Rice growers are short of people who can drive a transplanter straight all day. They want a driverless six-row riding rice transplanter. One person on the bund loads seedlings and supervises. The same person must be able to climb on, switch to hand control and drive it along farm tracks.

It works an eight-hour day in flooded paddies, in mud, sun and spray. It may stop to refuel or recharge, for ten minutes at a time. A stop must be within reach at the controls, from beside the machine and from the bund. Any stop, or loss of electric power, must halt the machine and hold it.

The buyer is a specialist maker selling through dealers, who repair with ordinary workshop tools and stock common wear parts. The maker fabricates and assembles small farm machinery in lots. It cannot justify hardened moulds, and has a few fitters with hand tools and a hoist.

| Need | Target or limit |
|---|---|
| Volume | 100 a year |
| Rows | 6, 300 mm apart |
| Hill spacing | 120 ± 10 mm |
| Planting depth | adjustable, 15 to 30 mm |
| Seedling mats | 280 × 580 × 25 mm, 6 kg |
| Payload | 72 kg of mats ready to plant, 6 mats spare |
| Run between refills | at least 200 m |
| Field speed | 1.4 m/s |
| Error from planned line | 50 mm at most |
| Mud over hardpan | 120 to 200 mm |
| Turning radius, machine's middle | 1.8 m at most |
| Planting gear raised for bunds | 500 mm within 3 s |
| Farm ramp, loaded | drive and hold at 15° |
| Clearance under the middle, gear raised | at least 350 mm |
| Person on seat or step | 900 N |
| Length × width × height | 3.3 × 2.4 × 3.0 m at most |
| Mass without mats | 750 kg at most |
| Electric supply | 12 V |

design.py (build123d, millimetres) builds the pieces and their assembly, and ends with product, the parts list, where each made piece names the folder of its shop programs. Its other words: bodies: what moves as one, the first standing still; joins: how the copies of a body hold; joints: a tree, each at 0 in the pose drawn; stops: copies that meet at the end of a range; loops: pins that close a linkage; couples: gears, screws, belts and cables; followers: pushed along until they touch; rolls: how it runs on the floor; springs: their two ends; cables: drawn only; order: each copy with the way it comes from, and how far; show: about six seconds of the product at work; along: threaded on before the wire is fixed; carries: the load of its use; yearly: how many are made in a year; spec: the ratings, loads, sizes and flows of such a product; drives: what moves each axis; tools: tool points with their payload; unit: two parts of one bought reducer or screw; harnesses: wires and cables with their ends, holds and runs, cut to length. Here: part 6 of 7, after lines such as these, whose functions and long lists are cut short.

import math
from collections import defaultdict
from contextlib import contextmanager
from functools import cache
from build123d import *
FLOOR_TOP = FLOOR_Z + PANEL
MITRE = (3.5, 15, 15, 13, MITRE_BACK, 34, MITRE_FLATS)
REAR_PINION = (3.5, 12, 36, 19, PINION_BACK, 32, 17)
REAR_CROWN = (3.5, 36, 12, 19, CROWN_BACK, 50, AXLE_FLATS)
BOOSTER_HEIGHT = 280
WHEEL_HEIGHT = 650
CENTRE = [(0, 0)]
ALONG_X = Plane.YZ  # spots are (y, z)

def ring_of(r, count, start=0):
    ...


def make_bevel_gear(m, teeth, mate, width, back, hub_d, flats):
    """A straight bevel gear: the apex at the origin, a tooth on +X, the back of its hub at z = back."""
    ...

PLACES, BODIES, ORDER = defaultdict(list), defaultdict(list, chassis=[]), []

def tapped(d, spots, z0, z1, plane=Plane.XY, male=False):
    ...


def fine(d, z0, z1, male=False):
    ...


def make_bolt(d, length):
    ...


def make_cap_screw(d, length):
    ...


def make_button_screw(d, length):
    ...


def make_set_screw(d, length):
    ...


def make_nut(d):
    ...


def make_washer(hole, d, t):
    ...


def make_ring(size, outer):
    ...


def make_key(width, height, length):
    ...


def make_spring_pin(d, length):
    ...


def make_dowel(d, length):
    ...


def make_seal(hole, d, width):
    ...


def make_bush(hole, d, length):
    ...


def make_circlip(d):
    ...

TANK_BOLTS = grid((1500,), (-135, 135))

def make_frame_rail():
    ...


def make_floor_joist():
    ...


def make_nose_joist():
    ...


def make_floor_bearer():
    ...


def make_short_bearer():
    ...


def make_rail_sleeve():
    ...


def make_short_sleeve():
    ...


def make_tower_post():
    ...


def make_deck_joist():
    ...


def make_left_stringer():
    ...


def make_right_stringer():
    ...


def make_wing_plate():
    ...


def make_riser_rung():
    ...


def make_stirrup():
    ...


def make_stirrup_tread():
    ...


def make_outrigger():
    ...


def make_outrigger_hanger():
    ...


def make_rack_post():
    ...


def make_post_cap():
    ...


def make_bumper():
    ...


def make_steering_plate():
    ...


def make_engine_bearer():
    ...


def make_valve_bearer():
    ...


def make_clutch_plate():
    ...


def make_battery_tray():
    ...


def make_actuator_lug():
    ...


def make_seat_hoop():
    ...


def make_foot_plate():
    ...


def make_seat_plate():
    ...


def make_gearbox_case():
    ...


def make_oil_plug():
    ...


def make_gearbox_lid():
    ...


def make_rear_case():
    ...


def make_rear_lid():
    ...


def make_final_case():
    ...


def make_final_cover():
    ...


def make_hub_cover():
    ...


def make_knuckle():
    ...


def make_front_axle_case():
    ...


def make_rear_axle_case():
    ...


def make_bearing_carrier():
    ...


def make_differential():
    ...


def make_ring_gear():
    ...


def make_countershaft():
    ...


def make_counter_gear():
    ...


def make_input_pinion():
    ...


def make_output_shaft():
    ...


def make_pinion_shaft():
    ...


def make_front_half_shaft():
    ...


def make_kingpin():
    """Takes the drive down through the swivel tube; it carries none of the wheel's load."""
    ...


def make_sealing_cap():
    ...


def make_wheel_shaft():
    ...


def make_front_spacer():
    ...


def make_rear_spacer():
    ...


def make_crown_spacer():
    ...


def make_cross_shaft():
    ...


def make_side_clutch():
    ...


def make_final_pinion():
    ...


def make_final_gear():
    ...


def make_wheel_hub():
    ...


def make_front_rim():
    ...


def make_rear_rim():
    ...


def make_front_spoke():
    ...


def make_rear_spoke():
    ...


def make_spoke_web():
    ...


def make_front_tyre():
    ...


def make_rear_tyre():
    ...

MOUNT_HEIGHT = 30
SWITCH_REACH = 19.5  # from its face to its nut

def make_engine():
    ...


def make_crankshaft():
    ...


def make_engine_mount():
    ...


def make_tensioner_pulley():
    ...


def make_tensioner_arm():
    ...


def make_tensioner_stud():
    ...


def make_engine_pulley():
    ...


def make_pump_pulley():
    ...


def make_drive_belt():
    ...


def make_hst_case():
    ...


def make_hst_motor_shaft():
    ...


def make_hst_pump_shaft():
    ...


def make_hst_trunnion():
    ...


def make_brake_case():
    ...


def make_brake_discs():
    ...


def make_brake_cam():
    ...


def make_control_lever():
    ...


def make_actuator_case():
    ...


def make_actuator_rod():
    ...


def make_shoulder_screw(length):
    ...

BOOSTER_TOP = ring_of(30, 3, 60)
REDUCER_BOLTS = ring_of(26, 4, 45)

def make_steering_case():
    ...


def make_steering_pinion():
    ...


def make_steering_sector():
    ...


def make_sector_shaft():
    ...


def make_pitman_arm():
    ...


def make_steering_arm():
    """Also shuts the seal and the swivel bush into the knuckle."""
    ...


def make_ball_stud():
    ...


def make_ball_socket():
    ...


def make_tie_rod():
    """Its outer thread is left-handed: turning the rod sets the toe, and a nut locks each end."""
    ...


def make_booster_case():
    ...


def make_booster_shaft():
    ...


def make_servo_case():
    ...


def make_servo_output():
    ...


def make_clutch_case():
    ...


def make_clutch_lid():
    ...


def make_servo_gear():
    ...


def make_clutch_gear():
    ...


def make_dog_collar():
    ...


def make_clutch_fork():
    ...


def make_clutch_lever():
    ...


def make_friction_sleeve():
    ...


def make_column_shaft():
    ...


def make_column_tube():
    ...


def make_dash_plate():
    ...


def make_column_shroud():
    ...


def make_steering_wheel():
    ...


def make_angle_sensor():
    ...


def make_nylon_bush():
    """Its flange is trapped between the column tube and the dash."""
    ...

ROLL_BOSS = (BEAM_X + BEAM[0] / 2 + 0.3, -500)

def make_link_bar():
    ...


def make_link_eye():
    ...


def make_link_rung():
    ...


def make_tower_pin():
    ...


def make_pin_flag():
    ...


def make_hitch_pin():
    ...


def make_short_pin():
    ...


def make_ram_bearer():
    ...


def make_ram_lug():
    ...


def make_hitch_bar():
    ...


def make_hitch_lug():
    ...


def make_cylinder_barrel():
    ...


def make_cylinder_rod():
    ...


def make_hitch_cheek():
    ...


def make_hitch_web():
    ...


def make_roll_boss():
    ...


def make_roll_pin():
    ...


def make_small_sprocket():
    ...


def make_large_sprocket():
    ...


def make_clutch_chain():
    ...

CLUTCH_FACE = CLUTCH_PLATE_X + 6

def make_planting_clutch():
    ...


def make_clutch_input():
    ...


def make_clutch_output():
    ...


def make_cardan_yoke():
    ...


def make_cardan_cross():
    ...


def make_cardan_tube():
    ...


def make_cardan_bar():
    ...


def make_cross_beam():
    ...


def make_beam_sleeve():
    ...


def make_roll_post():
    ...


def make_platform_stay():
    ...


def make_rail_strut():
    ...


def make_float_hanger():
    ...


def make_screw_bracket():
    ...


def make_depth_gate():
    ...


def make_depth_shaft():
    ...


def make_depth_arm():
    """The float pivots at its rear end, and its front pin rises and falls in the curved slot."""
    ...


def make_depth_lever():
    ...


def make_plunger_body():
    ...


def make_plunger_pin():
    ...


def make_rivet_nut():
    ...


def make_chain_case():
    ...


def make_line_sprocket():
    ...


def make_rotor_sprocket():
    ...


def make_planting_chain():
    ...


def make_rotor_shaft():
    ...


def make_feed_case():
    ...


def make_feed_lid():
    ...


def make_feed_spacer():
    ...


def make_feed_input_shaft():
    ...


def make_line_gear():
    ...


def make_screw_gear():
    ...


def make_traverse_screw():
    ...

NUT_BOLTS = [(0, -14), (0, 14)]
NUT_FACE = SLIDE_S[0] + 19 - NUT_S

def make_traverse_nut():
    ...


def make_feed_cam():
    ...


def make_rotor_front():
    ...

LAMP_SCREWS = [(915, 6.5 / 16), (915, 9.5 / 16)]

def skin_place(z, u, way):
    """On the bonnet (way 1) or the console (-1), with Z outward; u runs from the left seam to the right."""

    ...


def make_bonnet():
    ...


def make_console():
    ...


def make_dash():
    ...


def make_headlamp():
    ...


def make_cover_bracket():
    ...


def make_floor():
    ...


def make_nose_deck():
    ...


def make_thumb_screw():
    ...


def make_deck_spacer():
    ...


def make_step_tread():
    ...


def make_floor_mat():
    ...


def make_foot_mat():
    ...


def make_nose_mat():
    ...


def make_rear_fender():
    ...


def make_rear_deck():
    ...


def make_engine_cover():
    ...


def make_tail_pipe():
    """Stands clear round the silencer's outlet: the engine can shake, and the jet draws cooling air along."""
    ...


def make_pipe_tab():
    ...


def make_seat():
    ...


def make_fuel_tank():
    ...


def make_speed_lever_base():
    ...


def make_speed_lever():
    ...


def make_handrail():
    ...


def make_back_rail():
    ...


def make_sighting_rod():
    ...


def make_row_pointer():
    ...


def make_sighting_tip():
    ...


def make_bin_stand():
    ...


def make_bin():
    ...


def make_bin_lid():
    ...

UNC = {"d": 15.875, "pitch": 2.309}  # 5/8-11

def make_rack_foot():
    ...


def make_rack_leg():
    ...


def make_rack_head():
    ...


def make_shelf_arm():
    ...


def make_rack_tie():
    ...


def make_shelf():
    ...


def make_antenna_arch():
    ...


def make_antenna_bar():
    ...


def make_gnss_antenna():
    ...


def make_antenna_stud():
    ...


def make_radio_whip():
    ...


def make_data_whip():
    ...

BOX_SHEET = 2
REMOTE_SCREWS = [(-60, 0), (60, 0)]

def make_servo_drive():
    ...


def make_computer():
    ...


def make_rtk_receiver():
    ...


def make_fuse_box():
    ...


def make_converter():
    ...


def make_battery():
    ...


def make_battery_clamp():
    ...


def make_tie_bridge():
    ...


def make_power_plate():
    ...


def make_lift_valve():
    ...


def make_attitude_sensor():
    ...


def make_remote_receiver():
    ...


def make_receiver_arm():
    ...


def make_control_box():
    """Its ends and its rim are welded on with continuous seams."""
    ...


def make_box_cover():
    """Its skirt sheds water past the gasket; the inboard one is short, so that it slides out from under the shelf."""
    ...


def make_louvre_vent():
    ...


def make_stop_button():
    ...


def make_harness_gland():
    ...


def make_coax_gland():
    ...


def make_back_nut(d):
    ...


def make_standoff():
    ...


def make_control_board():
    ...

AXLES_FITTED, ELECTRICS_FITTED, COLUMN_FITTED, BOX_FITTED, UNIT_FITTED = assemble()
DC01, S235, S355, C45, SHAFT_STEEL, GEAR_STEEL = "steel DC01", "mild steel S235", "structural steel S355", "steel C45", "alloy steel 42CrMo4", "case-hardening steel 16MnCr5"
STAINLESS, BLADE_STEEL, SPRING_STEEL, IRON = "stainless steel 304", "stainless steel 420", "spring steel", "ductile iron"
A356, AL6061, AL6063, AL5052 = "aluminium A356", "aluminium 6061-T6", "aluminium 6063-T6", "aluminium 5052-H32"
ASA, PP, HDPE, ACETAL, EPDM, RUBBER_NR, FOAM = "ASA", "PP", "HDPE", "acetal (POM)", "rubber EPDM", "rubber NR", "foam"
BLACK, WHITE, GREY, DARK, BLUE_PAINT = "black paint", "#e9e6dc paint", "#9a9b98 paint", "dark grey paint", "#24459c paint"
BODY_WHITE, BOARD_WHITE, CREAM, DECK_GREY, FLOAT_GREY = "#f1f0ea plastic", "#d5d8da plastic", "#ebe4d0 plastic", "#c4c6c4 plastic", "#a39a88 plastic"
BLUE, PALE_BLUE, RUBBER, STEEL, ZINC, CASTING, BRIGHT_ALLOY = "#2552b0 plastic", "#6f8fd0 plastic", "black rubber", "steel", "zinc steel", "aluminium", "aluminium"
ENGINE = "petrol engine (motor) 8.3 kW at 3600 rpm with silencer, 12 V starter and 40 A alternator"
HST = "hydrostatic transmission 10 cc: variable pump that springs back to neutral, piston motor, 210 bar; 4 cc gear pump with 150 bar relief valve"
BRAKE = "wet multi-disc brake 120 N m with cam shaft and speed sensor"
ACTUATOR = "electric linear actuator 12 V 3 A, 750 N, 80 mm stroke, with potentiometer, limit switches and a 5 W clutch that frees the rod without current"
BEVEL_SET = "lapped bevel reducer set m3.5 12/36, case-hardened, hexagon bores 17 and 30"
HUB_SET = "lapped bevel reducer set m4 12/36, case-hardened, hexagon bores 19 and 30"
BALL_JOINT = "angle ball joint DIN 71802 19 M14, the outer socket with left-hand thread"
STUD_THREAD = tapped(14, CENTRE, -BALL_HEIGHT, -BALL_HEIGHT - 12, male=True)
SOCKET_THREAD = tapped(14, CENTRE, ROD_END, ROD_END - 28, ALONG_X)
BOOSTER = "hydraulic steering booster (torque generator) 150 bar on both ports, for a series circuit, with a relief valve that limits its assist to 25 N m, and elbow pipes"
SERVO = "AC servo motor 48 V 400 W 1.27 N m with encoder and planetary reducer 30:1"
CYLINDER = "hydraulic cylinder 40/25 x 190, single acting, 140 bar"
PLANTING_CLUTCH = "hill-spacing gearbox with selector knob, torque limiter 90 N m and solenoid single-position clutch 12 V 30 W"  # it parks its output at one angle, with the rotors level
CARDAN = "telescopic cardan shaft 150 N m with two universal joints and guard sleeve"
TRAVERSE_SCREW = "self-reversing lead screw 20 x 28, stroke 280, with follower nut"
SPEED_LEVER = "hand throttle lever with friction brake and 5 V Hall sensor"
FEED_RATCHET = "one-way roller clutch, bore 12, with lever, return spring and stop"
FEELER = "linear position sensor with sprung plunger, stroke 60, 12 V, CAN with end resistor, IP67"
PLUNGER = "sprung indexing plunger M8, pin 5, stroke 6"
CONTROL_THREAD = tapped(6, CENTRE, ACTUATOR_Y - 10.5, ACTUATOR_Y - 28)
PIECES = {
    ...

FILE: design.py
    "Wheel shaft": {"folder": "wheel_shaft", "material": SHAFT_STEEL, "finish": STEEL, "threads": tapped(16, CENTRE, 122, 146, male=True)},
    "Front spacer": {"folder": "front_spacer", "material": S235, "finish": STEEL},
    "Hub cover": {"folder": "hub_cover", "material": IRON, "finish": DARK},
    "Rear case": {"folder": "rear_case", "material": IRON, "finish": DARK},
    "Rear lid": {"folder": "rear_lid", "material": IRON, "finish": DARK},
    "Cross shaft": {"folder": "cross_shaft", "material": SHAFT_STEEL, "finish": STEEL},
    "Crown spacer": {"folder": "crown_spacer", "material": S235, "finish": STEEL},
    "Pinion shaft": {"folder": "pinion_shaft", "material": SHAFT_STEEL, "finish": STEEL},
    "Rear axle case": {"folder": "rear_axle_case", "material": IRON, "finish": DARK},
    "Final case": {"folder": "final_case", "material": IRON, "finish": DARK},
    "Final pinion": {"folder": "final_pinion", "material": GEAR_STEEL, "finish": STEEL},
    "Final gear": {"folder": "final_gear", "material": GEAR_STEEL, "finish": STEEL},
    "Rear spacer": {"folder": "rear_spacer", "material": S235, "finish": STEEL},
    "Final cover": {"folder": "final_cover", "material": IRON, "finish": DARK},
    "Engine pulley": {"folder": "engine_pulley", "material": AL6061, "finish": BRIGHT_ALLOY},
    "Pump pulley": {"folder": "pump_pulley", "material": AL6061, "finish": BRIGHT_ALLOY},
    "Control lever": {"folder": "control_lever", "material": S235, "finish": ZINC},
    "Tensioner arm": {"folder": "tensioner_arm", "material": S355, "finish": ZINC},
    "Tensioner stud": {"folder": "tensioner_stud", "material": S355, "finish": ZINC},
    "Tensioner pulley": {"folder": "tensioner_pulley", "material": AL6061, "finish": BRIGHT_ALLOY},
    "Link bar": {"folder": "link_bar", "material": S355, "finish": BLACK},
    "Link eye": {"folder": "link_eye", "material": S355, "finish": BLACK},
    "Link rung": {"folder": "link_rung", "material": S355, "finish": BLACK},
    "Tower pin": {"folder": "tower_pin", "material": SHAFT_STEEL, "finish": ZINC},
    "Pin flag": {"folder": "pin_flag", "material": S235, "finish": ZINC},
    "Roll boss": {"folder": "roll_boss", "material": S355, "finish": BLACK},
    "Hitch web": {"folder": "hitch_web", "material": S355, "finish": BLACK},
    "Hitch cheek": {"folder": "hitch_cheek", "material": S355, "finish": BLACK},
    "Hitch bar": {"folder": "hitch_bar", "material": S355, "finish": BLACK},
    "Hitch lug": {"folder": "hitch_lug", "material": S355, "finish": BLACK},
    "Short pin": {"folder": "short_pin", "material": SHAFT_STEEL, "finish": ZINC},
    "Hitch pin": {"folder": "hitch_pin", "material": SHAFT_STEEL, "finish": ZINC},
    "Battery clamp": {"folder": "battery_clamp", "material": S235, "finish": ZINC},
    "Floor": {"folder": "floor", "material": ASA, "finish": DECK_GREY},
    "Floor mat": {"folder": "floor_mat", "material": EPDM, "finish": BLUE},
    "Step tread": {"folder": "step_tread", "material": PP, "finish": BLUE},
    "Deck spacer": {"folder": "deck_spacer", "material": S235, "finish": ZINC},
    "Nose deck": {"folder": "nose_deck", "material": ASA, "finish": DECK_GREY},
    "Cover bracket": {"folder": "cover_bracket", "material": S235, "finish": ZINC},
    "Nose mat": {"folder": "nose_mat", "material": EPDM, "finish": BLUE},
    "Rear fender": {"folder": "rear_fender", "material": ASA, "finish": DECK_GREY},
    "Rear deck": {"folder": "rear_deck", "material": ASA, "finish": DECK_GREY},
    "Clutch case": {"folder": "clutch_case", "material": A356, "finish": CASTING},
    "Servo gear": {"folder": "servo_gear", "material": C45, "finish": STEEL},
    "Column shaft": {"folder": "column_shaft", "material": C45, "finish": STEEL, "threads": tapped(12, CENTRE, WHEEL_HEIGHT + 32, WHEEL_HEIGHT + 48, male=True)},
    "Clutch gear": {"folder": "clutch_gear", "material": C45, "finish": STEEL},
    "Clutch lid": {"folder": "clutch_lid", "material": A356, "finish": CASTING},
    "Dog collar": {"folder": "dog_collar", "material": C45, "finish": STEEL},
    "Clutch fork": {"folder": "clutch_fork", "material": AL6061, "finish": BRIGHT_ALLOY},
    "Clutch lever": {"folder": "clutch_lever", "material": S235, "finish": ZINC},
    "Column tube": {"folder": "column_tube", "material": S235, "finish": BLACK},
    "Dash plate": {"folder": "dash_plate", "material": S235, "finish": BLACK},
    "Rack foot": {"folder": "rack_foot", "material": S235, "finish": WHITE},
    "Rack leg": {"folder": "rack_leg", "material": S235, "finish": WHITE},
    "Rack head": {"folder": "rack_head", "material": S235, "finish": WHITE},
    "Shelf arm": {"folder": "shelf_arm", "material": S235, "finish": WHITE},
    "Shelf": {"folder": "shelf", "material": PP, "finish": BODY_WHITE},
    "Rack tie": {"folder": "rack_tie", "material": S235, "finish": "#d9b8b4 paint"},
    "Antenna arch": {"folder": "antenna_arch", "material": S235, "finish": WHITE},
    "Foot plate": {"folder": "foot_plate", "material": S235, "finish": WHITE},
    "Antenna bar": {"folder": "antenna_bar", "material": AL6063, "finish": "#6c7075 paint"},
    "Control box": {"folder": "control_box", "material": DC01, "finish": WHITE},
    "Control board": {"folder": "control_board", "material": "FR4", "finish": "green plastic"},
    "Box cover": {"folder": "box_cover", "material": DC01, "finish": WHITE},
    "Console": {"folder": "console", "material": ASA, "finish": "#4a4f55 plastic"},
    "Foot mat": {"folder": "foot_mat", "material": EPDM, "finish": PALE_BLUE},
    "Dash": {"folder": "dash", "material": ASA, "finish": BLUE},
    "Column shroud": {"folder": "column_shroud", "material": ASA, "finish": BLUE},
    "Sighting tip": {"folder": "sighting_tip", "material": PP, "finish": "#e8452f plastic"},
    "Bonnet": {"folder": "bonnet", "material": ASA, "finish": BODY_WHITE},
    "Seat plate": {"folder": "seat_plate", "material": S235, "finish": BLACK},
    "Seat hoop": {"folder": "seat_hoop", "material": S235, "finish": BLACK},
    "Engine cover": {"folder": "engine_cover", "material": ASA, "finish": BODY_WHITE},
    "Tail pipe": {"folder": "tail_pipe", "material": STAINLESS, "finish": STEEL},
    "Pipe tab": {"folder": "pipe_tab", "material": STAINLESS, "finish": STEEL},
    "Back rail": {"folder": "back_rail", "material": S235, "finish": WHITE},
    "Handrail": {"folder": "handrail", "material": S235, "finish": WHITE},
    "Receiver arm": {"folder": "receiver_arm", "material": S235, "finish": WHITE},
    "Bin stand": {"folder": "bin_stand", "material": HDPE, "finish": "#8d8f94 plastic"},
    "Bin": {"folder": "bin", "material": HDPE, "finish": "black plastic"},
    "Bin lid": {"folder": "bin_lid", "material": HDPE, "finish": BODY_WHITE},
    "Blue bin lid": {"folder": "bin_lid", "material": HDPE, "finish": "#7cc0dc plastic"},
    "Front rim": {"folder": "front_rim", "material": S235, "finish": BLACK},
    "Front spoke": {"folder": "front_spoke", "material": S355, "finish": BLACK},
    "Wheel hub": {"folder": "wheel_hub", "material": S355, "finish": BLACK},
    "Front tyre": {"folder": "front_tyre", "material": RUBBER_NR, "finish": RUBBER},
    "Rear rim": {"folder": "rear_rim", "material": S235, "finish": BLACK},
    "Rear spoke": {"folder": "rear_spoke", "material": S355, "finish": BLACK},
    "Spoke web": {"folder": "spoke_web", "material": S235, "finish": BLACK},
    "Rear tyre": {"folder": "rear_tyre", "material": RUBBER_NR, "finish": RUBBER},
    "Cross beam": {"folder": "cross_beam", "material": S355, "finish": GREY},
    "Beam sleeve": {"folder": "beam_sleeve", "material": S355, "finish": GREY},
    "Roll post": {"folder": "roll_post", "material": S355, "finish": GREY},
    "Roll pin": {"folder": "roll_pin", "material": S355, "finish": STEEL, "threads": tapped(16, CENTRE, ROLL_BOSS[1] + 5, ROLL_BOSS[1] + 28, male=True)},
    "Screw bracket": {"folder": "screw_bracket", "material": S235, "finish": GREY},
    "Depth gate": {"folder": "depth_gate", "material": S235, "finish": GREY},
    "Platform stay": {"folder": "platform_stay", "material": S355, "finish": WHITE},
    "Rail strut": {"folder": "rail_strut", "material": S235, "finish": GREY},
    "Float hanger": {"folder": "float_hanger", "material": S235, "finish": GREY},
    "Depth arm": {"folder": "depth_arm", "material": S355, "finish": GREY},
    "Depth lever": {"folder": "depth_lever", "material": S355, "finish": GREY},
    "Depth shaft": {"folder": "depth_shaft", "material": S355, "finish": GREY},
    "Feed case": {"folder": "feed_case", "material": A356, "finish": CASTING},
    "Feed lid": {"folder": "feed_lid", "material": A356, "finish": CASTING},
    "Feed input shaft": {"folder": "feed_input_shaft", "material": SHAFT_STEEL, "finish": STEEL},
    "Feed spacer": {"folder": "feed_spacer", "material": S235, "finish": STEEL},
    "Line gear": {"folder": "line_gear", "material": SHAFT_STEEL, "finish": STEEL},
    "Screw gear": {"folder": "screw_gear", "material": C45, "finish": STEEL},
    "Feed cam": {"folder": "feed_cam", "material": S355, "finish": ZINC},
    "Chain case": {"folder": "chain_case", "material": A356, "finish": CASTING},
    "Rotor shaft": {"folder": "rotor_shaft", "material": SHAFT_STEEL, "finish": STEEL},
    "Rotor front": {"folder": "rotor_front", "material": A356, "finish": CASTING},
    "Sun sleeve": {"folder": "sun_sleeve", "material": C45, "finish": STEEL},
    "Sun gear": {"folder": "sun_gear", "material": C45, "finish": STEEL},
    "Idler gear": {"folder": "idler_gear", "material": C45, "finish": STEEL},
    "Planet shaft": {"folder": "planet_shaft", "material": C45, "finish": STEEL},
    "Planet gear": {"folder": "planet_gear", "material": C45, "finish": STEEL},
    "Rotor back": {"folder": "rotor_back", "material": A356, "finish": CASTING},
    "Camshaft": {"folder": "camshaft", "material": C45, "finish": STEEL},
    "Right arm": {"folder": "right_arm", "material": A356, "finish": CASTING},
    "Push spring": {"folder": "push_spring", "material": SPRING_STEEL, "finish": STEEL},
    "Push rod": {"folder": "push_rod", "material": STAINLESS, "finish": STEEL},
    "Pusher": {"folder": "pusher", "material": STAINLESS, "finish": STEEL},
    "Claw": {"folder": "claw", "material": BLADE_STEEL, "finish": STEEL},
    "Push cam": {"folder": "push_cam", "material": C45, "finish": STEEL},
    "Rocker": {"folder": "rocker", "material": C45, "finish": STEEL},
    "Arm cover": {"folder": "arm_cover", "material": AL5052, "finish": BLUE_PAINT},
    "Left arm": {"folder": "left_arm", "material": A356, "finish": CASTING},
    "Lower rail": {"folder": "lower_rail", "material": AL6063, "finish": BRIGHT_ALLOY},
    "Lower shoe": {"folder": "lower_shoe", "material": ACETAL, "finish": "black plastic"},
    "Foot bar": {"folder": "foot_bar", "material": AL6063, "finish": BRIGHT_ALLOY},
    "Lane": {"folder": "lane", "material": PP, "finish": CREAM},
    "Upper rail": {"folder": "upper_rail", "material": AL6063, "finish": BRIGHT_ALLOY},
    "Top bar": {"folder": "top_bar", "material": AL6063, "finish": BRIGHT_ALLOY},
    "Lane extension": {"folder": "lane_extension", "material": PP, "finish": PALE_BLUE},
    "Traverse link": {"folder": "traverse_link", "material": S235, "finish": ZINC},
    "Upper shoe": {"folder": "upper_shoe", "material": ACETAL, "finish": "black plastic"},
    "Roller shaft": {"folder": "roller_shaft", "material": STAINLESS, "finish": STEEL},
    "Feed roller": {"folder": "feed_roller", "material": ACETAL, "finish": "black plastic"},
    "Roller hanger": {"folder": "roller_hanger", "material": ACETAL, "finish": "black plastic"},
    "Retainer bar": {"folder": "retainer_bar", "material": STAINLESS, "finish": STEEL},
    "Retaining rod": {"folder": "retaining_rod", "material": STAINLESS, "finish": STEEL},
    "Side board": {"folder": "side_board", "material": PP, "finish": BOARD_WHITE},
    "Line shaft": {"folder": "line_shaft", "material": C45, "finish": ZINC},
    "Left guard": {"folder": "left_guard", "material": S235, "finish": WHITE},
    "Mud guard": {"folder": "mud_guard", "material": S235, "finish": GREY},
    "Right guard": {"folder": "right_guard", "material": S235, "finish": WHITE},
    "Side float": {"folder": "side_float", "material": HDPE, "finish": FLOAT_GREY},
    "Float bracket": {"folder": "float_bracket", "material": S235, "finish": ZINC},
    "Centre float": {"folder": "centre_float", "material": HDPE, "finish": FLOAT_GREY},
    "Roll spring": {"folder": "roll_spring", "material": SPRING_STEEL, "finish": STEEL},
    "Swivel tube": {"folder": "swivel_tube", "material": C45, "finish": STEEL},
    "Steering idler": {"folder": "steering_idler", "material": GEAR_STEEL, "finish": STEEL},
    "Retainer bracket": {"folder": "retainer_bracket", "material": STAINLESS, "finish": STEEL},
    "Front web": {"folder": "front_web", "material": S235, "finish": BLACK},
    "Brake lever": {"folder": "brake_lever", "material": S235, "finish": BLACK},
    "Spring post": {"folder": "spring_post", "material": S355, "finish": BLACK},
    "Brake spring": {"folder": "brake_spring", "material": SPRING_STEEL, "finish": STEEL},
    "Pedal spring": {"folder": "pedal_spring", "material": SPRING_STEEL, "finish": STEEL},
    "Pedal bracket": {"folder": "pedal_bracket", "material": S235, "finish": BLACK},
    "Brake pedal": {"folder": "brake_pedal", "material": S355, "finish": BLACK},
    "Pedal pad": {"folder": "pedal_pad", "material": S235, "finish": BLACK},
    "Box end": {"folder": "box_end", "material": DC01, "finish": WHITE},
    "Box rim": {"folder": "box_rim", "material": DC01, "finish": WHITE},
    "Box gasket": {"folder": "box_gasket", "material": FOAM, "finish": RUBBER},
    "Fender bearer": {"folder": "fender_bearer", "material": S355, "finish": BLACK},
    "Heat shield": {"folder": "heat_shield", "material": DC01, "finish": BLACK},
    "Angle sensor": {"bought": "contactless angle sensor 5 V, 0.5 to 4.5 V, IP67", "finish": "black plastic", "grams": 60},
    "Ball stud": {"bought": BALL_JOINT, "finish": ZINC, "grams": 60, "threads": STUD_THREAD},
    "Ball socket": {"bought": BALL_JOINT, "finish": ZINC, "grams": 130, "threads": SOCKET_THREAD},
    "Differential": {"bought": "limited-slip bevel differential with keyed side gears", "finish": STEEL, "grams": 3600},
    "Mitre gear": {"bought": "mitre gear m3.5 z15, case-hardened, hexagon bore 21", "finish": STEEL, "grams": 180},
    "Oil plug": {"bought": "oil plug M10x1.5 with captive copper ring", "finish": ZINC, "grams": 12, "threads": tapped(10, CENTRE, 0, -9, male=True)},
    "Hst case": {"bought": HST, "finish": BRIGHT_ALLOY, "grams": 9500},
    "Hst motor shaft": {"bought": HST, "finish": STEEL, "grams": 190, "threads": tapped(5, CENTRE, 37, 50)},
    "Hst pump shaft": {"bought": HST, "finish": STEEL, "grams": 290},
    "Hst trunnion": {"bought": HST, "finish": STEEL, "grams": 65, "threads": CONTROL_THREAD},
    "Brake case": {"bought": BRAKE, "finish": BRIGHT_ALLOY, "grams": 1900},
    "Brake discs": {"bought": BRAKE, "finish": STEEL, "grams": 180},
    "Brake cam": {"bought": BRAKE, "finish": STEEL, "grams": 80, "threads": CONTROL_THREAD},
    "Bevel pinion": {"bought": BEVEL_SET, "finish": STEEL, "grams": 150},
    "Crown wheel": {"bought": BEVEL_SET, "finish": STEEL, "grams": 1200},
    "Sealing cap": {"bought": "sealing cap VK 72x9 NBR", "finish": RUBBER, "grams": 45},
    "Small sprocket": {"bought": "sprocket 08B-1 z13, bore 20", "finish": STEEL, "grams": 180},
    "Side clutch": {"bought": "self-releasing dog side clutch 250 N m, bore 25", "finish": STEEL, "grams": 650},
    "Planting clutch": {"bought": PLANTING_CLUTCH, "finish": DARK, "grams": 2600, "threads": tapped(6, ring_of(42, 4, 45), CLUTCH_FACE, CLUTCH_FACE + 14)},
    "Clutch input": {"bought": PLANTING_CLUTCH, "finish": STEEL, "grams": 280},
    "Clutch output": {"bought": PLANTING_CLUTCH, "finish": STEEL, "grams": 180},
    "Large sprocket": {"bought": "sprocket 08B-1 z18, bore 20", "finish": STEEL, "grams": 300},
    "Clutch chain": {"bought": "sealed O-ring roller chain 08B-1, 41 links, one cranked", "finish": "blackened steel", "grams": 410},
    "Engine mount": {"bought": "rubber mount 40x30 M8, female both ends", "finish": RUBBER, "grams": 90, "threads": tapped(8, CENTRE, 0, 11) + tapped(8, CENTRE, MOUNT_HEIGHT, MOUNT_HEIGHT - 11)},
    "Engine": {"bought": ENGINE, "finish": DARK, "grams": 41500},
    "Crankshaft": {"bought": ENGINE, "finish": STEEL, "grams": 340},
    "Actuator case": {"bought": ACTUATOR, "finish": BRIGHT_ALLOY, "grams": 900},
    "Actuator rod": {"bought": ACTUATOR, "finish": STEEL, "grams": 150},
    "Drive belt": {"bought": "V-belt XPA 1107", "finish": RUBBER, "grams": 110},
    "Cardan yoke": {"bought": CARDAN, "finish": BLACK, "grams": 260},
    "Cardan cross": {"bought": CARDAN, "finish": STEEL, "grams": 90},
    "Cardan tube": {"bought": CARDAN, "finish": BLACK, "grams": 1200},
    "Cardan bar": {"bought": CARDAN, "finish": STEEL, "grams": 1500},
    "Cylinder barrel": {"bought": CYLINDER, "finish": BLACK, "grams": 3900},
    "Cylinder rod": {"bought": CYLINDER, "finish": "chrome", "grams": 1900},
    "Battery": {"bought": "AGM lead battery 12 V 33 Ah, size U1, dual M6 posts", "finish": "black plastic", "grams": 10500},
    "Fuse box": {"bought": "sealed fuse box 12 V with main switch, 80 A stop contactor and fuses of 50, 15, 5, 3, 3 and 3 A", "finish": "black plastic", "grams": 700},
    "Converter": {"bought": "potted converter 12 V to 48 V, 480 W", "finish": BRIGHT_ALLOY, "grams": 900},
    "Lift valve": {"bought": "4/3 solenoid valve 12 V 18 W, open centre, with relief and load-holding valves and 5 l/min flow regulators for raising and lowering", "finish": DARK, "grams": 1500},
    "Attitude sensor": {"bought": "attitude sensor 12 V, CAN in and out, IP67", "finish": BLUE_PAINT, "grams": 90},
    "Fuel tank": {"bought": "petrol tank 8 l with cap and tap, full", "finish": "black plastic", "grams": 7200, "threads": tapped(6, TANK_BOLTS, FLOOR_TOP, FLOOR_TOP + 12)},
    "Booster case": {"bought": BOOSTER, "finish": DARK, "grams": 5200, "threads": tapped(6, BOOSTER_TOP, BOOSTER_HEIGHT, BOOSTER_HEIGHT - 16)},
    "Booster shaft": {"bought": BOOSTER, "finish": STEEL, "grams": 1300},
    "Servo case": {"bought": SERVO, "finish": DARK, "grams": 2300, "threads": tapped(5, REDUCER_BOLTS, 0, -12)},
    "Servo output": {"bought": SERVO, "finish": STEEL, "grams": 100},
    "Friction sleeve": {"bought": "rubber buffer sleeve 10x18x19", "finish": RUBBER, "grams": 4, "material": "rubber NBR"},
    "Nylon bush": {"bought": "flanged nylon bush 20x28x20", "finish": "white plastic", "grams": 8, "material": "PA6"},
    "Gnss antenna": {"bought": "multi-band GNSS survey antenna, 5/8-11 UNC", "finish": BODY_WHITE, "grams": 400, "threads": [{"male": False, **UNC, "from": [0, 0, 0], "to": [0, 0, 18]}]},
    "Antenna stud": {"bought": "low-head screw 5/8-11 UNC x 3/4 in", "finish": ZINC, "grams": 50, "threads": [{"male": True, **UNC, "from": [0, 0, 0], "to": [0, 0, -19]}]},
    "Radio whip": {"bought": "UHF whip aerial 450 MHz", "finish": "#8fa3ad plastic", "grams": 120, "threads": tapped(6, CENTRE, 0, 14)},
    "Data whip": {"bought": "LTE and 2.4 GHz rod aerial", "finish": "#b7c4c9 plastic", "grams": 80, "threads": tapped(6, CENTRE, 0, 14)},
    "Servo drive": {"bought": "servo drive 48 V 12 A, 30 A peak, CAN", "finish": "black paint", "grams": 450},
    "Computer": {"bought": "fanless navigation computer 12 V 12 W with CAN, LTE and WLAN", "finish": BRIGHT_ALLOY, "grams": 600},
    "Rtk receiver": {"bought": "dual-antenna RTK receiver 12 V 4 W with UHF radio and CAN", "finish": BLUE_PAINT, "grams": 400},
    "Harness gland": {"bought": "cable gland M40x1.5", "finish": "black plastic", "grams": 45, "threads": fine(40, 0, -12, True)},
    "Coax gland": {"bought": "cable gland M16x1.5", "finish": "black plastic", "grams": 6, "threads": fine(16, 0, -12, True)},
    "Stop button": {"bought": "emergency stop button 22 mm, latching, one break contact 6 A", "finish": "#c0281e plastic", "grams": 60, "threads": fine(22, -BOX_SHEET, -14, True)},
    "Louvre vent": {"bought": "ASA louvre vent 50 with watertight membrane", "finish": "black plastic", "grams": 20, "material": ASA},
    "Speed lever base": {"bought": SPEED_LEVER, "finish": DARK, "grams": 250},
    "Speed lever": {"bought": SPEED_LEVER, "finish": "black plastic", "grams": 200},
    "Steering wheel": {"bought": "steering wheel 360, three spokes", "finish": "black plastic", "grams": 1300},
    "Headlamp": {"bought": "LED headlamp unit 12 V 18 W", "finish": "chrome", "grams": 450, "threads": [t for z, u in LAMP_SCREWS for t in tapped(5, CENTRE, 0, 9.3, Plane(skin_place(z, u, 1)))]},
    "Thumb screw": {"bought": "knurled thumb screw DIN 464 M5x10", "finish": ZINC, "grams": 14, "threads": tapped(5, CENTRE, 0, -10, male=True)},
    "Seat": {"bought": "pan seat with moulded foam and vinyl cover", "finish": "#26282b plastic", "grams": 5500},
    "Remote receiver": {"bought": "radio remote stop receiver 12 V with safety relay, IP65", "finish": BODY_WHITE, "grams": 900, "threads": tapped(6, REMOTE_SCREWS, 0, 10)},
    "Rivet nut": {"bought": "knurled closed-end rivet nut M6, flush head", "finish": ZINC, "grams": 5, "threads": tapped(6, CENTRE, 0, -15)},
    "Plunger body": {"bought": PLUNGER, "finish": ZINC, "grams": 12, "threads": tapped(8, CENTRE, 0, -5.8, male=True)},
    "Plunger pin": {"bought": PLUNGER, "finish": "black plastic", "grams": 10},
    "Traverse screw": {"bought": TRAVERSE_SCREW, "finish": STEEL, "grams": 1050},
    "Traverse nut": {"bought": TRAVERSE_SCREW, "finish": "bronze", "grams": 380, "threads": tapped(6, NUT_BOLTS, NUT_FACE, NUT_FACE + 11, ALONG_X)},
    "Line sprocket": {"bought": "sprocket 08B-1 z11 with ground hubs 20 and hexagon bore 14", "finish": STEEL, "grams": 140},
    "Rotor sprocket": {"bought": "sprocket 08B-1 z11 with slip hub, bore 20", "finish": STEEL, "grams": 150},
    "Planting chain": {"bought": "roller chain 08B-1, 57 links, one cranked", "finish": "blackened steel", "grams": 500},
    "Feed ratchet": {"bought": FEED_RATCHET, "finish": STEEL, "grams": 80},
    "Feed lever": {"bought": FEED_RATCHET, "finish": ZINC, "grams": 140},
    "Feed belt": {"bought": "studded seedling feed belt 80 x 720", "finish": RUBBER, "grams": 330, "material": "rubber NR"},
    "Guard plug": {"bought": "ribbed plug for tube 22x2", "finish": "black plastic", "grams": 2, "material": HDPE},
    "Seedling mat": {"bought": "rice seedling mat 280 x 580", "finish": "#4c8a22 paint", "grams": 6000, "prop": True, "material": "felt"},
    "Breather": {"bought": "banjo axle breather M10x1.5 with cap", "finish": ZINC, "grams": 30, "threads": tapped(10, CENTRE, 0, -9, male=True)},
    "End mitre": {"bought": "mitre gear m3.5 z15, case-hardened, hexagon bore 17", "finish": STEEL, "grams": 200},
    "Axle mitre": {"bought": "mitre gear m4 z16, case-hardened, hexagon bore 21", "finish": STEEL, "grams": 320},
    "Hub pinion": {"bought": HUB_SET, "finish": STEEL, "grams": 200},
    "Hub crown wheel": {"bought": HUB_SET, "finish": STEEL, "grams": 1700},
    "Propeller shaft": {"bought": "telescopic cardan shaft 250 N m: two booted universal joints, sliding spline, keyed bores 20 with set screws", "finish": BLACK, "grams": 3300},
    "Swivel bush": {"bought": "flanged cast bronze bush 60x70x55 with oil grooves", "finish": "bronze", "material": "phosphor bronze"},
    "Snap ring": {"bought": "circlip DIN 9927 60x1.5", "finish": "blackened steel", "material": SPRING_STEEL, "flexible": True},
    "Seal sleeve": {"bought": "hardened and ground seal sleeve 35x45x14", "finish": STEEL, "grams": 70},
    "Oil filter": {"bought": "spin-on suction oil filter 25 l/min with banjo head M16", "finish": DARK, "grams": 550, "threads": tapped(16, CENTRE, 0, -11, male=True)},
    "Sensor magnet": {"bought": "neodymium magnet 8x3, magnetised across its diameter", "finish": "chrome", "grams": 1},
    "Outer ball socket": {"bought": BALL_JOINT, "finish": ZINC, "grams": 130, "threads": SOCKET_THREAD},
    "Float sensor": {"bought": FEELER, "finish": BRIGHT_ALLOY, "grams": 160},
    "Sensor plunger": {"bought": FEELER, "finish": STEEL, "grams": 35},
    "Proximity switch": {"bought": "sealed proximity switch M8 with lock nut, senses steel, make contact 2 A", "finish": STEEL, "grams": 25, "threads": tapped(8, CENTRE, SWITCH_REACH, 0, male=True)},
    "Keypad": {"bought": "six-key keypad 12 V, CAN, IP67", "finish": "black plastic", "grams": 110},
    "Back nut M16": {"bought": "back nut M16x1.5", "finish": "black plastic", "material": "PA6", "threads": fine(16, 0, 5)},
    "Back nut M22": {"bought": "back nut M22x1.5", "finish": "black plastic", "material": "PA6", "threads": fine(22, 0, 5)},
    "Back nut M40": {"bought": "back nut M40x1.5", "finish": "black plastic", "material": "PA6", "threads": fine(40, 0, 5)},
    "Bearing 32005 inner": {"bought": "tapered roller bearing 32005 25x47x15", "finish": STEEL, "grams": 37},
    "Bearing 32005 outer": {"bought": "tapered roller bearing 32005 25x47x15", "finish": STEEL, "grams": 73},
    "Bearing 6004 inner": {"bought": "BEARING 6004"},
    "Bearing 6004 outer": {"bought": "BEARING 6004"},
    "Bearing 6007 inner": {"bought": "deep groove ball bearing 6007 35x62x14, open", "finish": STEEL, "grams": 55},
    "Bearing 6007 outer": {"bought": "deep groove ball bearing 6007 35x62x14, open", "finish": STEEL, "grams": 100},
    "Bearing 6203 inner": {"bought": "BEARING 6203"},
    "Bearing 6203 outer": {"bought": "BEARING 6203"},
    "Bearing 6204 inner": {"bought": "BEARING 6204"},
    "Bearing 6204 outer": {"bought": "BEARING 6204"},
    "Bearing 6205 inner": {"bought": "BEARING 6205"},
    "Bearing 6205 outer": {"bought": "BEARING 6205"},
    "Bolt M6x100": {"bought": "ISO4017 M6x100"},
    "Bolt M6x16": {"bought": "ISO4017 M6x16"},
    "Bolt M6x75": {"bought": "ISO4017 M6x75"},
    "Bolt M8x16": {"bought": "ISO4017 M8x16"},
    "Bolt M8x40": {"bought": "ISO4017 M8x40"},
    "Bolt M8x65": {"bought": "ISO4017 M8x65"},
    "Bush 14x18x12": {"bought": "bronze bush 14x18x12", "finish": "bronze", "material": "sintered bronze"},
    "Bush 16x22x12": {"bought": "bronze bush 16x22x12", "finish": "bronze", "material": "sintered bronze"},
    "Bush 18x22x20": {"bought": "bronze bush 18x22x20", "finish": "bronze", "material": "sintered bronze"},
    "Bush 25x30x25": {"bought": "bronze bush 25x30x25", "finish": "bronze", "material": "sintered bronze"},
    "Bush 35x41x30": {"bought": "bronze bush 35x41x30", "finish": "bronze", "material": "sintered bronze"},
    "Button screw M5x12": {"bought": "ISO7380 M5x12"},
    "Button screw M5x16": {"bought": "ISO7380 M5x16"},
    "Button screw M5x22": {"bought": "ISO7380 M5x22"},
    "Button screw M5x35": {"bought": "ISO7380 M5x35"},
    "Button screw M6x12": {"bought": "ISO7380 M6x12"},
    "Button screw M6x20": {"bought": "ISO7380 M6x20"},
    "Button screw M6x45": {"bought": "ISO7380 M6x45"},
    "Cap screw M10x35": {"bought": "ISO4762 M10x35"},
    "Cap screw M10x75": {"bought": "ISO4762 M10x75"},
    "Bolt M12x10": {"bought": "ISO4017 M12x10"},
    "Cap screw M3x6": {"bought": "ISO4762 M3x6"},
    "Cap screw M4x10": {"bought": "ISO4762 M4x10"},
    "Cap screw M6x30": {"bought": "ISO4762 M6x30"},
    "Cap screw M6x60": {"bought": "ISO4762 M6x60"},
    "Cap screw M8x20": {"bought": "ISO4762 M8x20"},
    "Cap screw M8x25": {"bought": "ISO4762 M8x25"},
    "Cap screw M8x30": {"bought": "ISO4762 M8x30"},

    "Circlip 16": {"bought": "circlip DIN 471 16x1", "finish": "blackened steel", "material": SPRING_STEEL, "flexible": True},
    "Circlip 20": {"bought": "circlip DIN 471 20x1.2", "finish": "blackened steel", "material": SPRING_STEEL, "flexible": True},
    "Countersunk screw M6x35": {"bought": "ISO10642 M6x35"},
    "Dowel 10x36": {"bought": "ISO2338 10x36"},
    "Dowel 12x40": {"bought": "ISO2338 12x40"},
    "Dowel 4x14": {"bought": "ISO2338 4x14"},
    "Dowel 5x22": {"bought": "ISO2338 5x22"},
    "Dowel 6x16": {"bought": "ISO2338 6x16"},
    "Key 5x5x16": {"bought": "parallel key DIN 6885 A 5x5x16, heat treated", "finish": STEEL, "material": SHAFT_STEEL},
    "Key 6x6x14": {"bought": "parallel key DIN 6885 A 6x6x14, heat treated", "finish": STEEL, "material": SHAFT_STEEL},
    "Key 6x6x28": {"bought": "parallel key DIN 6885 A 6x6x28, heat treated", "finish": STEEL, "material": SHAFT_STEEL},
    "Key 8x7x22": {"bought": "parallel key DIN 6885 A 8x7x22, heat treated", "finish": STEEL, "material": SHAFT_STEEL},
    "Key 8x7x36": {"bought": "parallel key DIN 6885 A 8x7x36, heat treated", "finish": STEEL, "material": SHAFT_STEEL},
    "Nut M10": {"bought": "ISO7040 M10"},
    "Nut M16": {"bought": "ISO7040 M16"},
    "Nut M4": {"bought": "ISO10511 M4"},
    "Nut M5": {"bought": "ISO7040 M5"},
    "Nut M6": {"bought": "ISO7040 M6"},
    "Nut M8": {"bought": "ISO7040 M8"},
    "Ring dowel 10x8": {"bought": "hollow dowel pin 10x8 for M6", "finish": STEEL, "material": C45},
    "Ring dowel 12x10": {"bought": "hollow dowel pin 12x10 for M8", "finish": STEEL, "material": C45},
    "Ring dowel 14x12": {"bought": "hollow dowel pin 14x12 for M10", "finish": STEEL, "material": C45},
    "Rod guide": {"bought": "bronze bush 8x12x14 with wiper seal", "finish": "bronze", "material": "sintered bronze"},
    "Seal 18x26x5": {"bought": "radial shaft seal 18x26x5 with dust lip", "finish": RUBBER, "material": "rubber NBR"},
    "Seal 20x47x7": {"bought": "radial shaft seal 20x47x7 with dust lip", "finish": RUBBER, "material": "rubber NBR"},
    "Seal 25x32x6": {"bought": "radial shaft seal 25x32x6 with dust lip", "finish": RUBBER, "material": "rubber NBR"},
    "Seal 45x55x7": {"bought": "radial shaft seal 45x55x7 with dust lip", "finish": RUBBER, "material": "rubber NBR"},
    "Seal 70x90x7": {"bought": "radial shaft seal 70x90x7 with dust lip", "finish": RUBBER, "material": "rubber NBR"},
    "Set screw M5x16": {"bought": "ISO4026 M5x16"},
    "Set screw M6x8": {"bought": "ISO4026 M6x8"},
    "Shoulder screw 13": {"bought": "shoulder screw ISO 7379 8x13 M6", "finish": ZINC, "material": C45, "threads": tapped(6, CENTRE, 0, -8, male=True)},
    "Shoulder screw 20": {"bought": "shoulder screw ISO 7379 8x20 M6", "finish": ZINC, "material": C45, "threads": tapped(6, CENTRE, 0, -8, male=True)},
    "Spring pin 3x30": {"bought": "spring pin ISO 8752 3x30", "finish": STEEL, "material": SPRING_STEEL},
    "Spring pin 4x24": {"bought": "spring pin ISO 8752 4x24", "finish": STEEL, "material": SPRING_STEEL},
    "Spring pin 4x32": {"bought": "spring pin ISO 8752 4x32", "finish": STEEL, "material": SPRING_STEEL},
    "Spring pin 6x30": {"bought": "spring pin ISO 8752 6x30", "finish": STEEL, "material": SPRING_STEEL},
    "Standoff M3x8": {"bought": "STANDOFF M3x8"},
    "Thin nut M14": {"bought": "ISO4035 M14"},
    "Thin nut M14 left": {"bought": "thin nut M14 with left-hand thread", "finish": ZINC, "grams": 12, "threads": tapped(14, CENTRE, 0, 7)},
    "Washer 10.5x30x2.5": {"bought": "steel washer 10.5x30x2.5", "finish": ZINC, "material": S235},
    "Washer 17x50x5": {"bought": "steel washer 17x50x5", "finish": ZINC, "material": S235},
    "Washer 20.2x28x2": {"bought": "steel washer 20.2x28x2", "finish": ZINC, "material": S235},
    "Washer 5.3x20x1.5": {"bought": "steel washer 5.3x20x1.5", "finish": ZINC, "material": S235},
    "Washer 6.4x18x1.6": {"bought": "steel washer 6.4x18x1.6", "finish": ZINC, "material": S235},
    "Washer 8.2x14x6": {"bought": "steel washer 8.2x14x6", "finish": ZINC, "material": S235},
}

if __name__ == "__main__":

    def copies(piece, shape):
        return [place * shape for place in PLACES[piece]]

    assembly = Compound(children=[
        *copies("Frame rail", make_frame_rail()),  # Frame rail
        *copies("Floor joist", make_floor_joist()),  # Floor joist
        *copies("Steering plate", make_steering_plate()),  # Steering plate
        *copies("Nose joist", make_nose_joist()),  # Nose joist
        *copies("Clutch plate", make_clutch_plate()),  # Clutch plate
        *copies("Ram bearer", make_ram_bearer()),  # Ram bearer
        *copies("Ram lug", make_ram_lug()),  # Ram lug
        *copies("Rail sleeve", make_rail_sleeve()),  # Rail sleeve
        *copies("Short sleeve", make_short_sleeve()),  # Short sleeve
        *copies("Valve bearer", make_valve_bearer()),  # Valve bearer
        *copies("Battery tray", make_battery_tray()),  # Battery tray
        *copies("Power plate", make_power_plate()),  # Power plate
        *copies("Engine bearer", make_engine_bearer()),  # Engine bearer
        *copies("Tower post", make_tower_post()),  # Tower post
        *copies("Deck joist", make_deck_joist()),  # Deck joist
        *copies("Outrigger hanger", make_outrigger_hanger()),  # Outrigger hanger
        *copies("Outrigger", make_outrigger()),  # Outrigger
        *copies("Actuator lug", make_actuator_lug()),  # Actuator lug
        *copies("Floor bearer", make_floor_bearer()),  # Floor bearer
        *copies("Short bearer", make_short_bearer()),  # Short bearer
        *copies("Left stringer", make_left_stringer()),  # Left stringer
        *copies("Wing plate", make_wing_plate()),  # Wing plate
        *copies("Riser rung", make_riser_rung()),  # Riser rung
        *copies("Row pointer", make_row_pointer()),  # Row pointer
        *copies("Stirrup", make_stirrup()),  # Stirrup
        *copies("Stirrup tread", make_stirrup_tread()),  # Stirrup tread
        *copies("Rack post", make_rack_post()),  # Rack post
        *copies("Post cap", make_post_cap()),  # Post cap
        *copies("Right stringer", make_right_stringer()),  # Right stringer
        *copies("Bumper", make_bumper()),  # Bumper
        *copies("Sighting rod", make_sighting_rod()),  # Sighting rod
        *copies("Tie bridge", make_tie_bridge()),  # Tie bridge
        *copies("Steering case", make_steering_case()),  # Steering case
        *copies("Bush 25x30x25", make_bush(25, 30, 25)),  # Bush 25x30x25
        *copies("Bush 14x18x12", make_bush(14, 18, 12)),  # Bush 14x18x12
        *copies("Sector shaft", make_sector_shaft()),  # Sector shaft
        *copies("Pitman arm", make_pitman_arm()),  # Pitman arm
        *copies("Steering sector", make_steering_sector()),  # Steering sector
        *copies("Spring pin 3x30", make_spring_pin(3, 30)),  # Spring pin 3x30
        *copies("Steering pinion", make_steering_pinion()),  # Steering pinion
        *copies("Key 5x5x16", make_key(5, 5, 16)),  # Key 5x5x16
        *copies("Angle sensor", make_angle_sensor()),  # Angle sensor
        *copies("Tie rod", make_tie_rod()),  # Tie rod
        *copies("Ball stud", make_ball_stud()),  # Ball stud
        *copies("Ball socket", make_ball_socket()),  # Ball socket
        *copies("Gearbox case", make_gearbox_case()),  # Gearbox case
        *copies("Gearbox lid", make_gearbox_lid()),  # Gearbox lid
        *copies("Bearing 6204 inner", make_ring("6204", False)),  # Bearing 6204 inner
        *copies("Bearing 6204 outer", make_ring("6204", True)),  # Bearing 6204 outer
        *copies("Differential", make_differential()),  # Differential
        *copies("Ring gear", make_ring_gear()),  # Ring gear
        *copies("Cap screw M8x25", make_cap_screw(8, 25)),  # Cap screw M8x25
        *copies("Bearing 6007 inner", make_ring("6007", False)),  # Bearing 6007 inner
        *copies("Bearing 6007 outer", make_ring("6007", True)),  # Bearing 6007 outer
        *copies("Countershaft", make_countershaft()),  # Countershaft
        *copies("Mitre gear", make_bevel_gear(*MITRE)),  # Mitre gear
        *copies("Counter gear", make_counter_gear()),  # Counter gear
        *copies("Oil plug", make_oil_plug()),  # Oil plug
        *copies("Bearing carrier", make_bearing_carrier()),  # Bearing carrier
        *copies("Output shaft", make_output_shaft()),  # Output shaft
        *copies("Hst case", make_hst_case()),  # Hst case
        *copies("Hst motor shaft", make_hst_motor_shaft()),  # Hst motor shaft
        *copies("Hst pump shaft", make_hst_pump_shaft()),  # Hst pump shaft
        *copies("Hst trunnion", make_hst_trunnion()),  # Hst trunnion
        *copies("Input pinion", make_input_pinion()),  # Input pinion
        *copies("Washer 5.3x20x1.5", make_washer(5.3, 20, 1.5)),  # Washer 5.3x20x1.5
        *copies("Brake case", make_brake_case()),  # Brake case
        *copies("Brake discs", make_brake_discs()),  # Brake discs
        *copies("Brake cam", make_brake_cam()),  # Brake cam
        *copies("Front axle case", make_front_axle_case()),  # Front axle case
        *copies("Front half shaft", make_front_half_shaft()),  # Front half shaft
        *copies("Key 8x7x36", make_key(8, 7, 36)),  # Key 8x7x36
        *copies("Bearing 6205 inner", make_ring("6205", False)),  # Bearing 6205 inner
        *copies("Bearing 6205 outer", make_ring("6205", True)),  # Bearing 6205 outer
        *copies("Knuckle", make_knuckle()),  # Knuckle
        *copies("Kingpin", make_kingpin()),  # Kingpin
        *copies("Bevel pinion", make_bevel_gear(*REAR_PINION)),  # Bevel pinion
        *copies("Spring pin 6x30", make_spring_pin(6, 30)),  # Spring pin 6x30
        *copies("Steering arm", make_steering_arm()),  # Steering arm
        *copies("Wheel shaft", make_wheel_shaft()),  # Wheel shaft
        *copies("Crown wheel", make_bevel_gear(*REAR_CROWN)),  # Crown wheel
        *copies("Front spacer", make_front_spacer()),  # Front spacer
        *copies("Hub cover", make_hub_cover()),  # Hub cover
        *copies("Seal 45x55x7", make_seal(45, 55, 7)),  # Seal 45x55x7
        *copies("Circlip 20", make_circlip(20)),  # Circlip 20
        *copies("Sealing cap", make_sealing_cap()),  # Sealing cap
        *copies("Rear case", make_rear_case()),  # Rear case
        *copies("Rear lid", make_rear_lid()),  # Rear lid
        *copies("Cross shaft", make_cross_shaft()),  # Cross shaft
        *copies("Crown spacer", make_crown_spacer()),  # Crown spacer
        *copies("Pinion shaft", make_pinion_shaft()),  # Pinion shaft
        *copies("Small sprocket", make_small_sprocket()),  # Small sprocket
        *copies("Key 8x7x22", make_key(8, 7, 22)),  # Key 8x7x22
        *copies("Side clutch", make_side_clutch()),  # Side clutch
        *copies("Rear axle case", make_rear_axle_case()),  # Rear axle case
        *copies("Final case", make_final_case()),  # Final case
        *copies("Final pinion", make_final_pinion()),  # Final pinion
        *copies("Final gear", make_final_gear()),  # Final gear
        *copies("Rear spacer", make_rear_spacer()),  # Rear spacer
        *copies("Final cover", make_final_cover()),  # Final cover
        *copies("Planting clutch", make_planting_clutch()),  # Planting clutch
        *copies("Clutch input", make_clutch_input()),  # Clutch input
        *copies("Clutch output", make_clutch_output()),  # Clutch output
        *copies("Large sprocket", make_large_sprocket()),  # Large sprocket
        *copies("Bolt M6x16", make_bolt(6, 16)),  # Bolt M6x16
        *copies("Clutch chain", make_clutch_chain()),  # Clutch chain
        *copies("Engine mount", make_engine_mount()),  # Engine mount
        *copies("Bolt M8x16", make_bolt(8, 16)),  # Bolt M8x16
        *copies("Engine", make_engine()),  # Engine
        *copies("Crankshaft", make_crankshaft()),  # Crankshaft
        *copies("Engine pulley", make_engine_pulley()),  # Engine pulley
        *copies("Pump pulley", make_pump_pulley()),  # Pump pulley
        *copies("Control lever", make_control_lever()),  # Control lever
        *copies("Washer 6.4x18x1.6", make_washer(6.4, 18, 1.6)),  # Washer 6.4x18x1.6
        *copies("Actuator case", make_actuator_case()),  # Actuator case
        *copies("Actuator rod", make_actuator_rod()),  # Actuator rod
        *copies("Shoulder screw 20", make_shoulder_screw(20)),  # Shoulder screw 20
        *copies("Tensioner arm", make_tensioner_arm()),  # Tensioner arm
        *copies("Tensioner stud", make_tensioner_stud()),  # Tensioner stud
        *copies("Tensioner pulley", make_tensioner_pulley()),  # Tensioner pulley
        *copies("Nut M10", make_nut(10)),  # Nut M10
        *copies("Drive belt", make_drive_belt()),  # Drive belt
        *copies("Cardan yoke", make_cardan_yoke()),  # Cardan yoke
        *copies("Cardan cross", make_cardan_cross()),  # Cardan cross
        *copies("Cardan tube", make_cardan_tube()),  # Cardan tube
        *copies("Cardan bar", make_cardan_bar()),  # Cardan bar
        *copies("Link bar", make_link_bar()),  # Link bar
        *copies("Link eye", make_link_eye()),  # Link eye
        *copies("Link rung", make_link_rung()),  # Link rung
        *copies("Cylinder barrel", make_cylinder_barrel()),  # Cylinder barrel
        *copies("Cylinder rod", make_cylinder_rod()),  # Cylinder rod
        *copies("Tower pin", make_tower_pin()),  # Tower pin
        *copies("Pin flag", make_pin_flag()),  # Pin flag
        *copies("Roll boss", make_roll_boss()),  # Roll boss
        *copies("Hitch web", make_hitch_web()),  # Hitch web
        *copies("Hitch cheek", make_hitch_cheek()),  # Hitch cheek
        *copies("Hitch bar", make_hitch_bar()),  # Hitch bar
        *copies("Hitch lug", make_hitch_lug()),  # Hitch lug
        *copies("Bush 35x41x30", make_bush(35, 41, 30)),  # Bush 35x41x30
        *copies("Short pin", make_short_pin()),  # Short pin
        *copies("Hitch pin", make_hitch_pin()),  # Hitch pin
        *copies("Set screw M5x16", make_set_screw(5, 16)),  # Set screw M5x16
        *copies("Battery", make_battery()),  # Battery
        *copies("Battery clamp", make_battery_clamp()),  # Battery clamp
        *copies("Nut M6", make_nut(6)),  # Nut M6
        *copies("Fuse box", make_fuse_box()),  # Fuse box
        *copies("Converter", make_converter()),  # Converter
        *copies("Lift valve", make_lift_valve()),  # Lift valve
        *copies("Cap screw M6x60", make_cap_screw(6, 60)),  # Cap screw M6x60
        *copies("Attitude sensor", make_attitude_sensor()),  # Attitude sensor
        *copies("Nut M4", make_nut(4)),  # Nut M4
        *copies("Floor", make_floor()),  # Floor
        *copies("Floor mat", make_floor_mat()),  # Floor mat
        *copies("Step tread", make_step_tread()),  # Step tread
        *copies("Button screw M6x20", make_button_screw(6, 20)),  # Button screw M6x20
        *copies("Button screw M6x12", make_button_screw(6, 12)),  # Button screw M6x12
        *copies("Deck spacer", make_deck_spacer()),  # Deck spacer
        *copies("Nose deck", make_nose_deck()),  # Nose deck
        *copies("Fuel tank", make_fuel_tank()),  # Fuel tank
        *copies("Cover bracket", make_cover_bracket()),  # Cover bracket
        *copies("Nose mat", make_nose_mat()),  # Nose mat
        *copies("Button screw M6x45", make_button_screw(6, 45)),  # Button screw M6x45
        *copies("Rear fender", make_rear_fender()),  # Rear fender
        *copies("Rear deck", make_rear_deck()),  # Rear deck
        *copies("Booster case", make_booster_case()),  # Booster case
        *copies("Booster shaft", make_booster_shaft()),  # Booster shaft
        *copies("Cap screw M8x20", make_cap_screw(8, 20)),  # Cap screw M8x20
        *copies("Clutch case", make_clutch_case()),  # Clutch case
        *copies("Servo case", make_servo_case()),  # Servo case
        *copies("Servo output", make_servo_output()),  # Servo output
        *copies("Servo gear", make_servo_gear()),  # Servo gear
        *copies("Column shaft", make_column_shaft()),  # Column shaft
        *copies("Clutch gear", make_clutch_gear()),  # Clutch gear
        *copies("Key 6x6x28", make_key(6, 6, 28)),  # Key 6x6x28
        *copies("Clutch lid", make_clutch_lid()),  # Clutch lid
        *copies("Dog collar", make_dog_collar()),  # Dog collar
        *copies("Dowel 6x16", make_dowel(6, 16)),  # Dowel 6x16
        *copies("Clutch fork", make_clutch_fork()),  # Clutch fork
        *copies("Friction sleeve", make_friction_sleeve()),  # Friction sleeve
        *copies("Clutch lever", make_clutch_lever()),  # Clutch lever
        *copies("Column tube", make_column_tube()),  # Column tube
        *copies("Dash plate", make_dash_plate()),  # Dash plate
        *copies("Nylon bush", make_nylon_bush()),  # Nylon bush
        *copies("Set screw M6x8", make_set_screw(6, 8)),  # Set screw M6x8
        *copies("Rack foot", make_rack_foot()),  # Rack foot
        *copies("Rack leg", make_rack_leg()),  # Rack leg
        *copies("Rack head", make_rack_head()),  # Rack head
        *copies("Shelf arm", make_shelf_arm()),  # Shelf arm
        *copies("Shelf", make_shelf()),  # Shelf
        *copies("Button screw M5x35", make_button_screw(5, 35)),  # Button screw M5x35
        *copies("Nut M5", make_nut(5)),  # Nut M5
        *copies("Rack tie", make_rack_tie()),  # Rack tie
        *copies("Antenna arch", make_antenna_arch()),  # Antenna arch
        *copies("Foot plate", make_foot_plate()),  # Foot plate
        *copies("Antenna bar", make_antenna_bar()),  # Antenna bar
        *copies("Gnss antenna", make_gnss_antenna()),  # Gnss antenna
        *copies("Antenna stud", make_antenna_stud()),  # Antenna stud
        *copies("Radio whip", make_radio_whip()),  # Radio whip
        *copies("Data whip", make_data_whip()),  # Data whip
        *copies("Bolt M6x75", make_bolt(6, 75)),  # Bolt M6x75
        *copies("Bolt M8x40", make_bolt(8, 40)),  # Bolt M8x40
        *copies("Nut M8", make_nut(8)),  # Nut M8
        *copies("Control box", make_control_box()),  # Control box
        *copies("Standoff M3x8", make_standoff()),  # Standoff M3x8
        *copies("Control board", make_control_board()),  # Control board
        *copies("Cap screw M3x6", make_cap_screw(3, 6)),  # Cap screw M3x6
        *copies("Servo drive", make_servo_drive()),  # Servo drive
        *copies("Computer", make_computer()),  # Computer
        *copies("Rtk receiver", make_rtk_receiver()),  # Rtk receiver
        *copies("Harness gland", make_harness_gland()),  # Harness gland
        *copies("Back nut M40", make_back_nut(40)),  # Back nut M40
        *copies("Coax gland", make_coax_gland()),  # Coax gland
        *copies("Back nut M16", make_back_nut(16)),  # Back nut M16
        *copies("Stop button", make_stop_button()),  # Stop button
        *copies("Back nut M22", make_back_nut(22)),  # Back nut M22
        *copies("Box cover", make_box_cover()),  # Box cover
        *copies("Louvre vent", make_louvre_vent()),  # Louvre vent
        *copies("Console", make_console()),  # Console
        *copies("Foot mat", make_foot_mat()),  # Foot mat
        *copies("Dash", make_dash()),  # Dash
        *copies("Column shroud", make_column_shroud()),  # Column shroud
        *copies("Speed lever base", make_speed_lever_base()),  # Speed lever base
        *copies("Speed lever", make_speed_lever()),  # Speed lever
        *copies("Steering wheel", make_steering_wheel()),  # Steering wheel
        *copies("Washer 10.5x30x2.5", make_washer(10.5, 30, 2.5)),  # Washer 10.5x30x2.5
        *copies("Sighting tip", make_sighting_tip()),  # Sighting tip
        *copies("Bonnet", make_bonnet()),  # Bonnet
        *copies("Headlamp", make_headlamp()),  # Headlamp
        *copies("Thumb screw", make_thumb_screw()),  # Thumb screw
        *copies("Seat plate", make_seat_plate()),  # Seat plate
        *copies("Seat hoop", make_seat_hoop()),  # Seat hoop
        *copies("Engine cover", make_engine_cover()),  # Engine cover
        *copies("Seat", make_seat()),  # Seat
        *copies("Tail pipe", make_tail_pipe()),  # Tail pipe
        *copies("Pipe tab", make_pipe_tab()),  # Pipe tab
        *copies("Back rail", make_back_rail()),  # Back rail
        *copies("Handrail", make_handrail()),  # Handrail
        *copies("Receiver arm", make_receiver_arm()),  # Receiver arm
        *copies("Remote receiver", make_remote_receiver()),  # Remote receiver
        *copies("Bin stand", make_bin_stand()),  # Bin stand
        *copies("Rivet nut", make_rivet_nut()),  # Rivet nut
        *copies("Bin", make_bin()),  # Bin
        *copies("Bin lid", make_bin_lid()),  # Bin lid
        *copies("Blue bin lid", make_bin_lid()),  # Blue bin lid
        *copies("Front rim", make_front_rim()),  # Front rim
        *copies("Front spoke", make_front_spoke()),  # Front spoke
        *copies("Wheel hub", make_wheel_hub()),  # Wheel hub
        *copies("Front tyre", make_front_tyre()),  # Front tyre
        *copies("Washer 17x50x5", make_washer(17, 50, 5)),  # Washer 17x50x5
        *copies("Nut M16", make_nut(16)),  # Nut M16
        *copies("Rear rim", make_rear_rim()),  # Rear rim
        *copies("Rear spoke", make_rear_spoke()),  # Rear spoke
        *copies("Spoke web", make_spoke_web()),  # Spoke web
        *copies("Rear tyre", make_rear_tyre()),  # Rear tyre
        *copies("Cross beam", make_cross_beam()),  # Cross beam
        *copies("Beam sleeve", make_beam_sleeve()),  # Beam sleeve
        *copies("Roll post", make_roll_post()),  # Roll post
        *copies("Roll pin", make_roll_pin()),  # Roll pin
        *copies("Bolt M12x10", make_bolt(12, 10)),  # Bolt M12x10
        *copies("Screw bracket", make_screw_bracket()),  # Screw bracket
        *copies("Depth gate", make_depth_gate()),  # Depth gate
        *copies("Platform stay", make_platform_stay()),  # Platform stay
        *copies("Rail strut", make_rail_strut()),  # Rail strut
        *copies("Float hanger", make_float_hanger()),  # Float hanger
        *copies("Depth arm", make_depth_arm()),  # Depth arm
        *copies("Depth lever", make_depth_lever()),  # Depth lever
        *copies("Depth shaft", make_depth_shaft()),  # Depth shaft
        *copies("Plunger body", make_plunger_body()),  # Plunger body
        *copies("Plunger pin", make_plunger_pin()),  # Plunger pin
        *copies("Feed case", make_feed_case()),  # Feed case
        *copies("Feed lid", make_feed_lid()),  # Feed lid
        *copies("Bush 16x22x12", make_bush(16, 22, 12)),  # Bush 16x22x12
        *copies("Bearing 6004 inner", make_ring("6004", False)),  # Bearing 6004 inner
        *copies("Bearing 6004 outer", make_ring("6004", True)),  # Bearing 6004 outer
        *copies("Feed input shaft", make_feed_input_shaft()),  # Feed input shaft
        *copies("Feed spacer", make_feed_spacer()),  # Feed spacer
        *copies("Washer 20.2x28x2", make_washer(20.2, 28, 2)),  # Washer 20.2x28x2
        *copies("Line gear", make_line_gear()),  # Line gear
        *copies("Traverse screw", make_traverse_screw()),  # Traverse screw
        *copies("Key 6x6x14", make_key(6, 6, 14)),  # Key 6x6x14
        *copies("Screw gear", make_screw_gear()),  # Screw gear
        *copies("Feed cam", make_feed_cam()),  # Feed cam
        *copies("Spring pin 4x32", make_spring_pin(4, 32)),  # Spring pin 4x32
        *copies("Traverse nut", make_traverse_nut()),  # Traverse nut
        *copies("Bolt M8x65", make_bolt(8, 65)),  # Bolt M8x65
        *copies("Chain case", make_chain_case()),  # Chain case
        *copies("Line sprocket", make_line_sprocket()),  # Line sprocket
        *copies("Rotor shaft", make_rotor_shaft()),  # Rotor shaft
        *copies("Rotor sprocket", make_rotor_sprocket()),  # Rotor sprocket
        *copies("Planting chain", make_planting_chain()),  # Planting chain
        *copies("Bearing 6203 inner", make_ring("6203", False)),  # Bearing 6203 inner
        *copies("Bearing 6203 outer", make_ring("6203", True)),  # Bearing 6203 outer
        *copies("Rotor front", make_rotor_front()),  # Rotor front
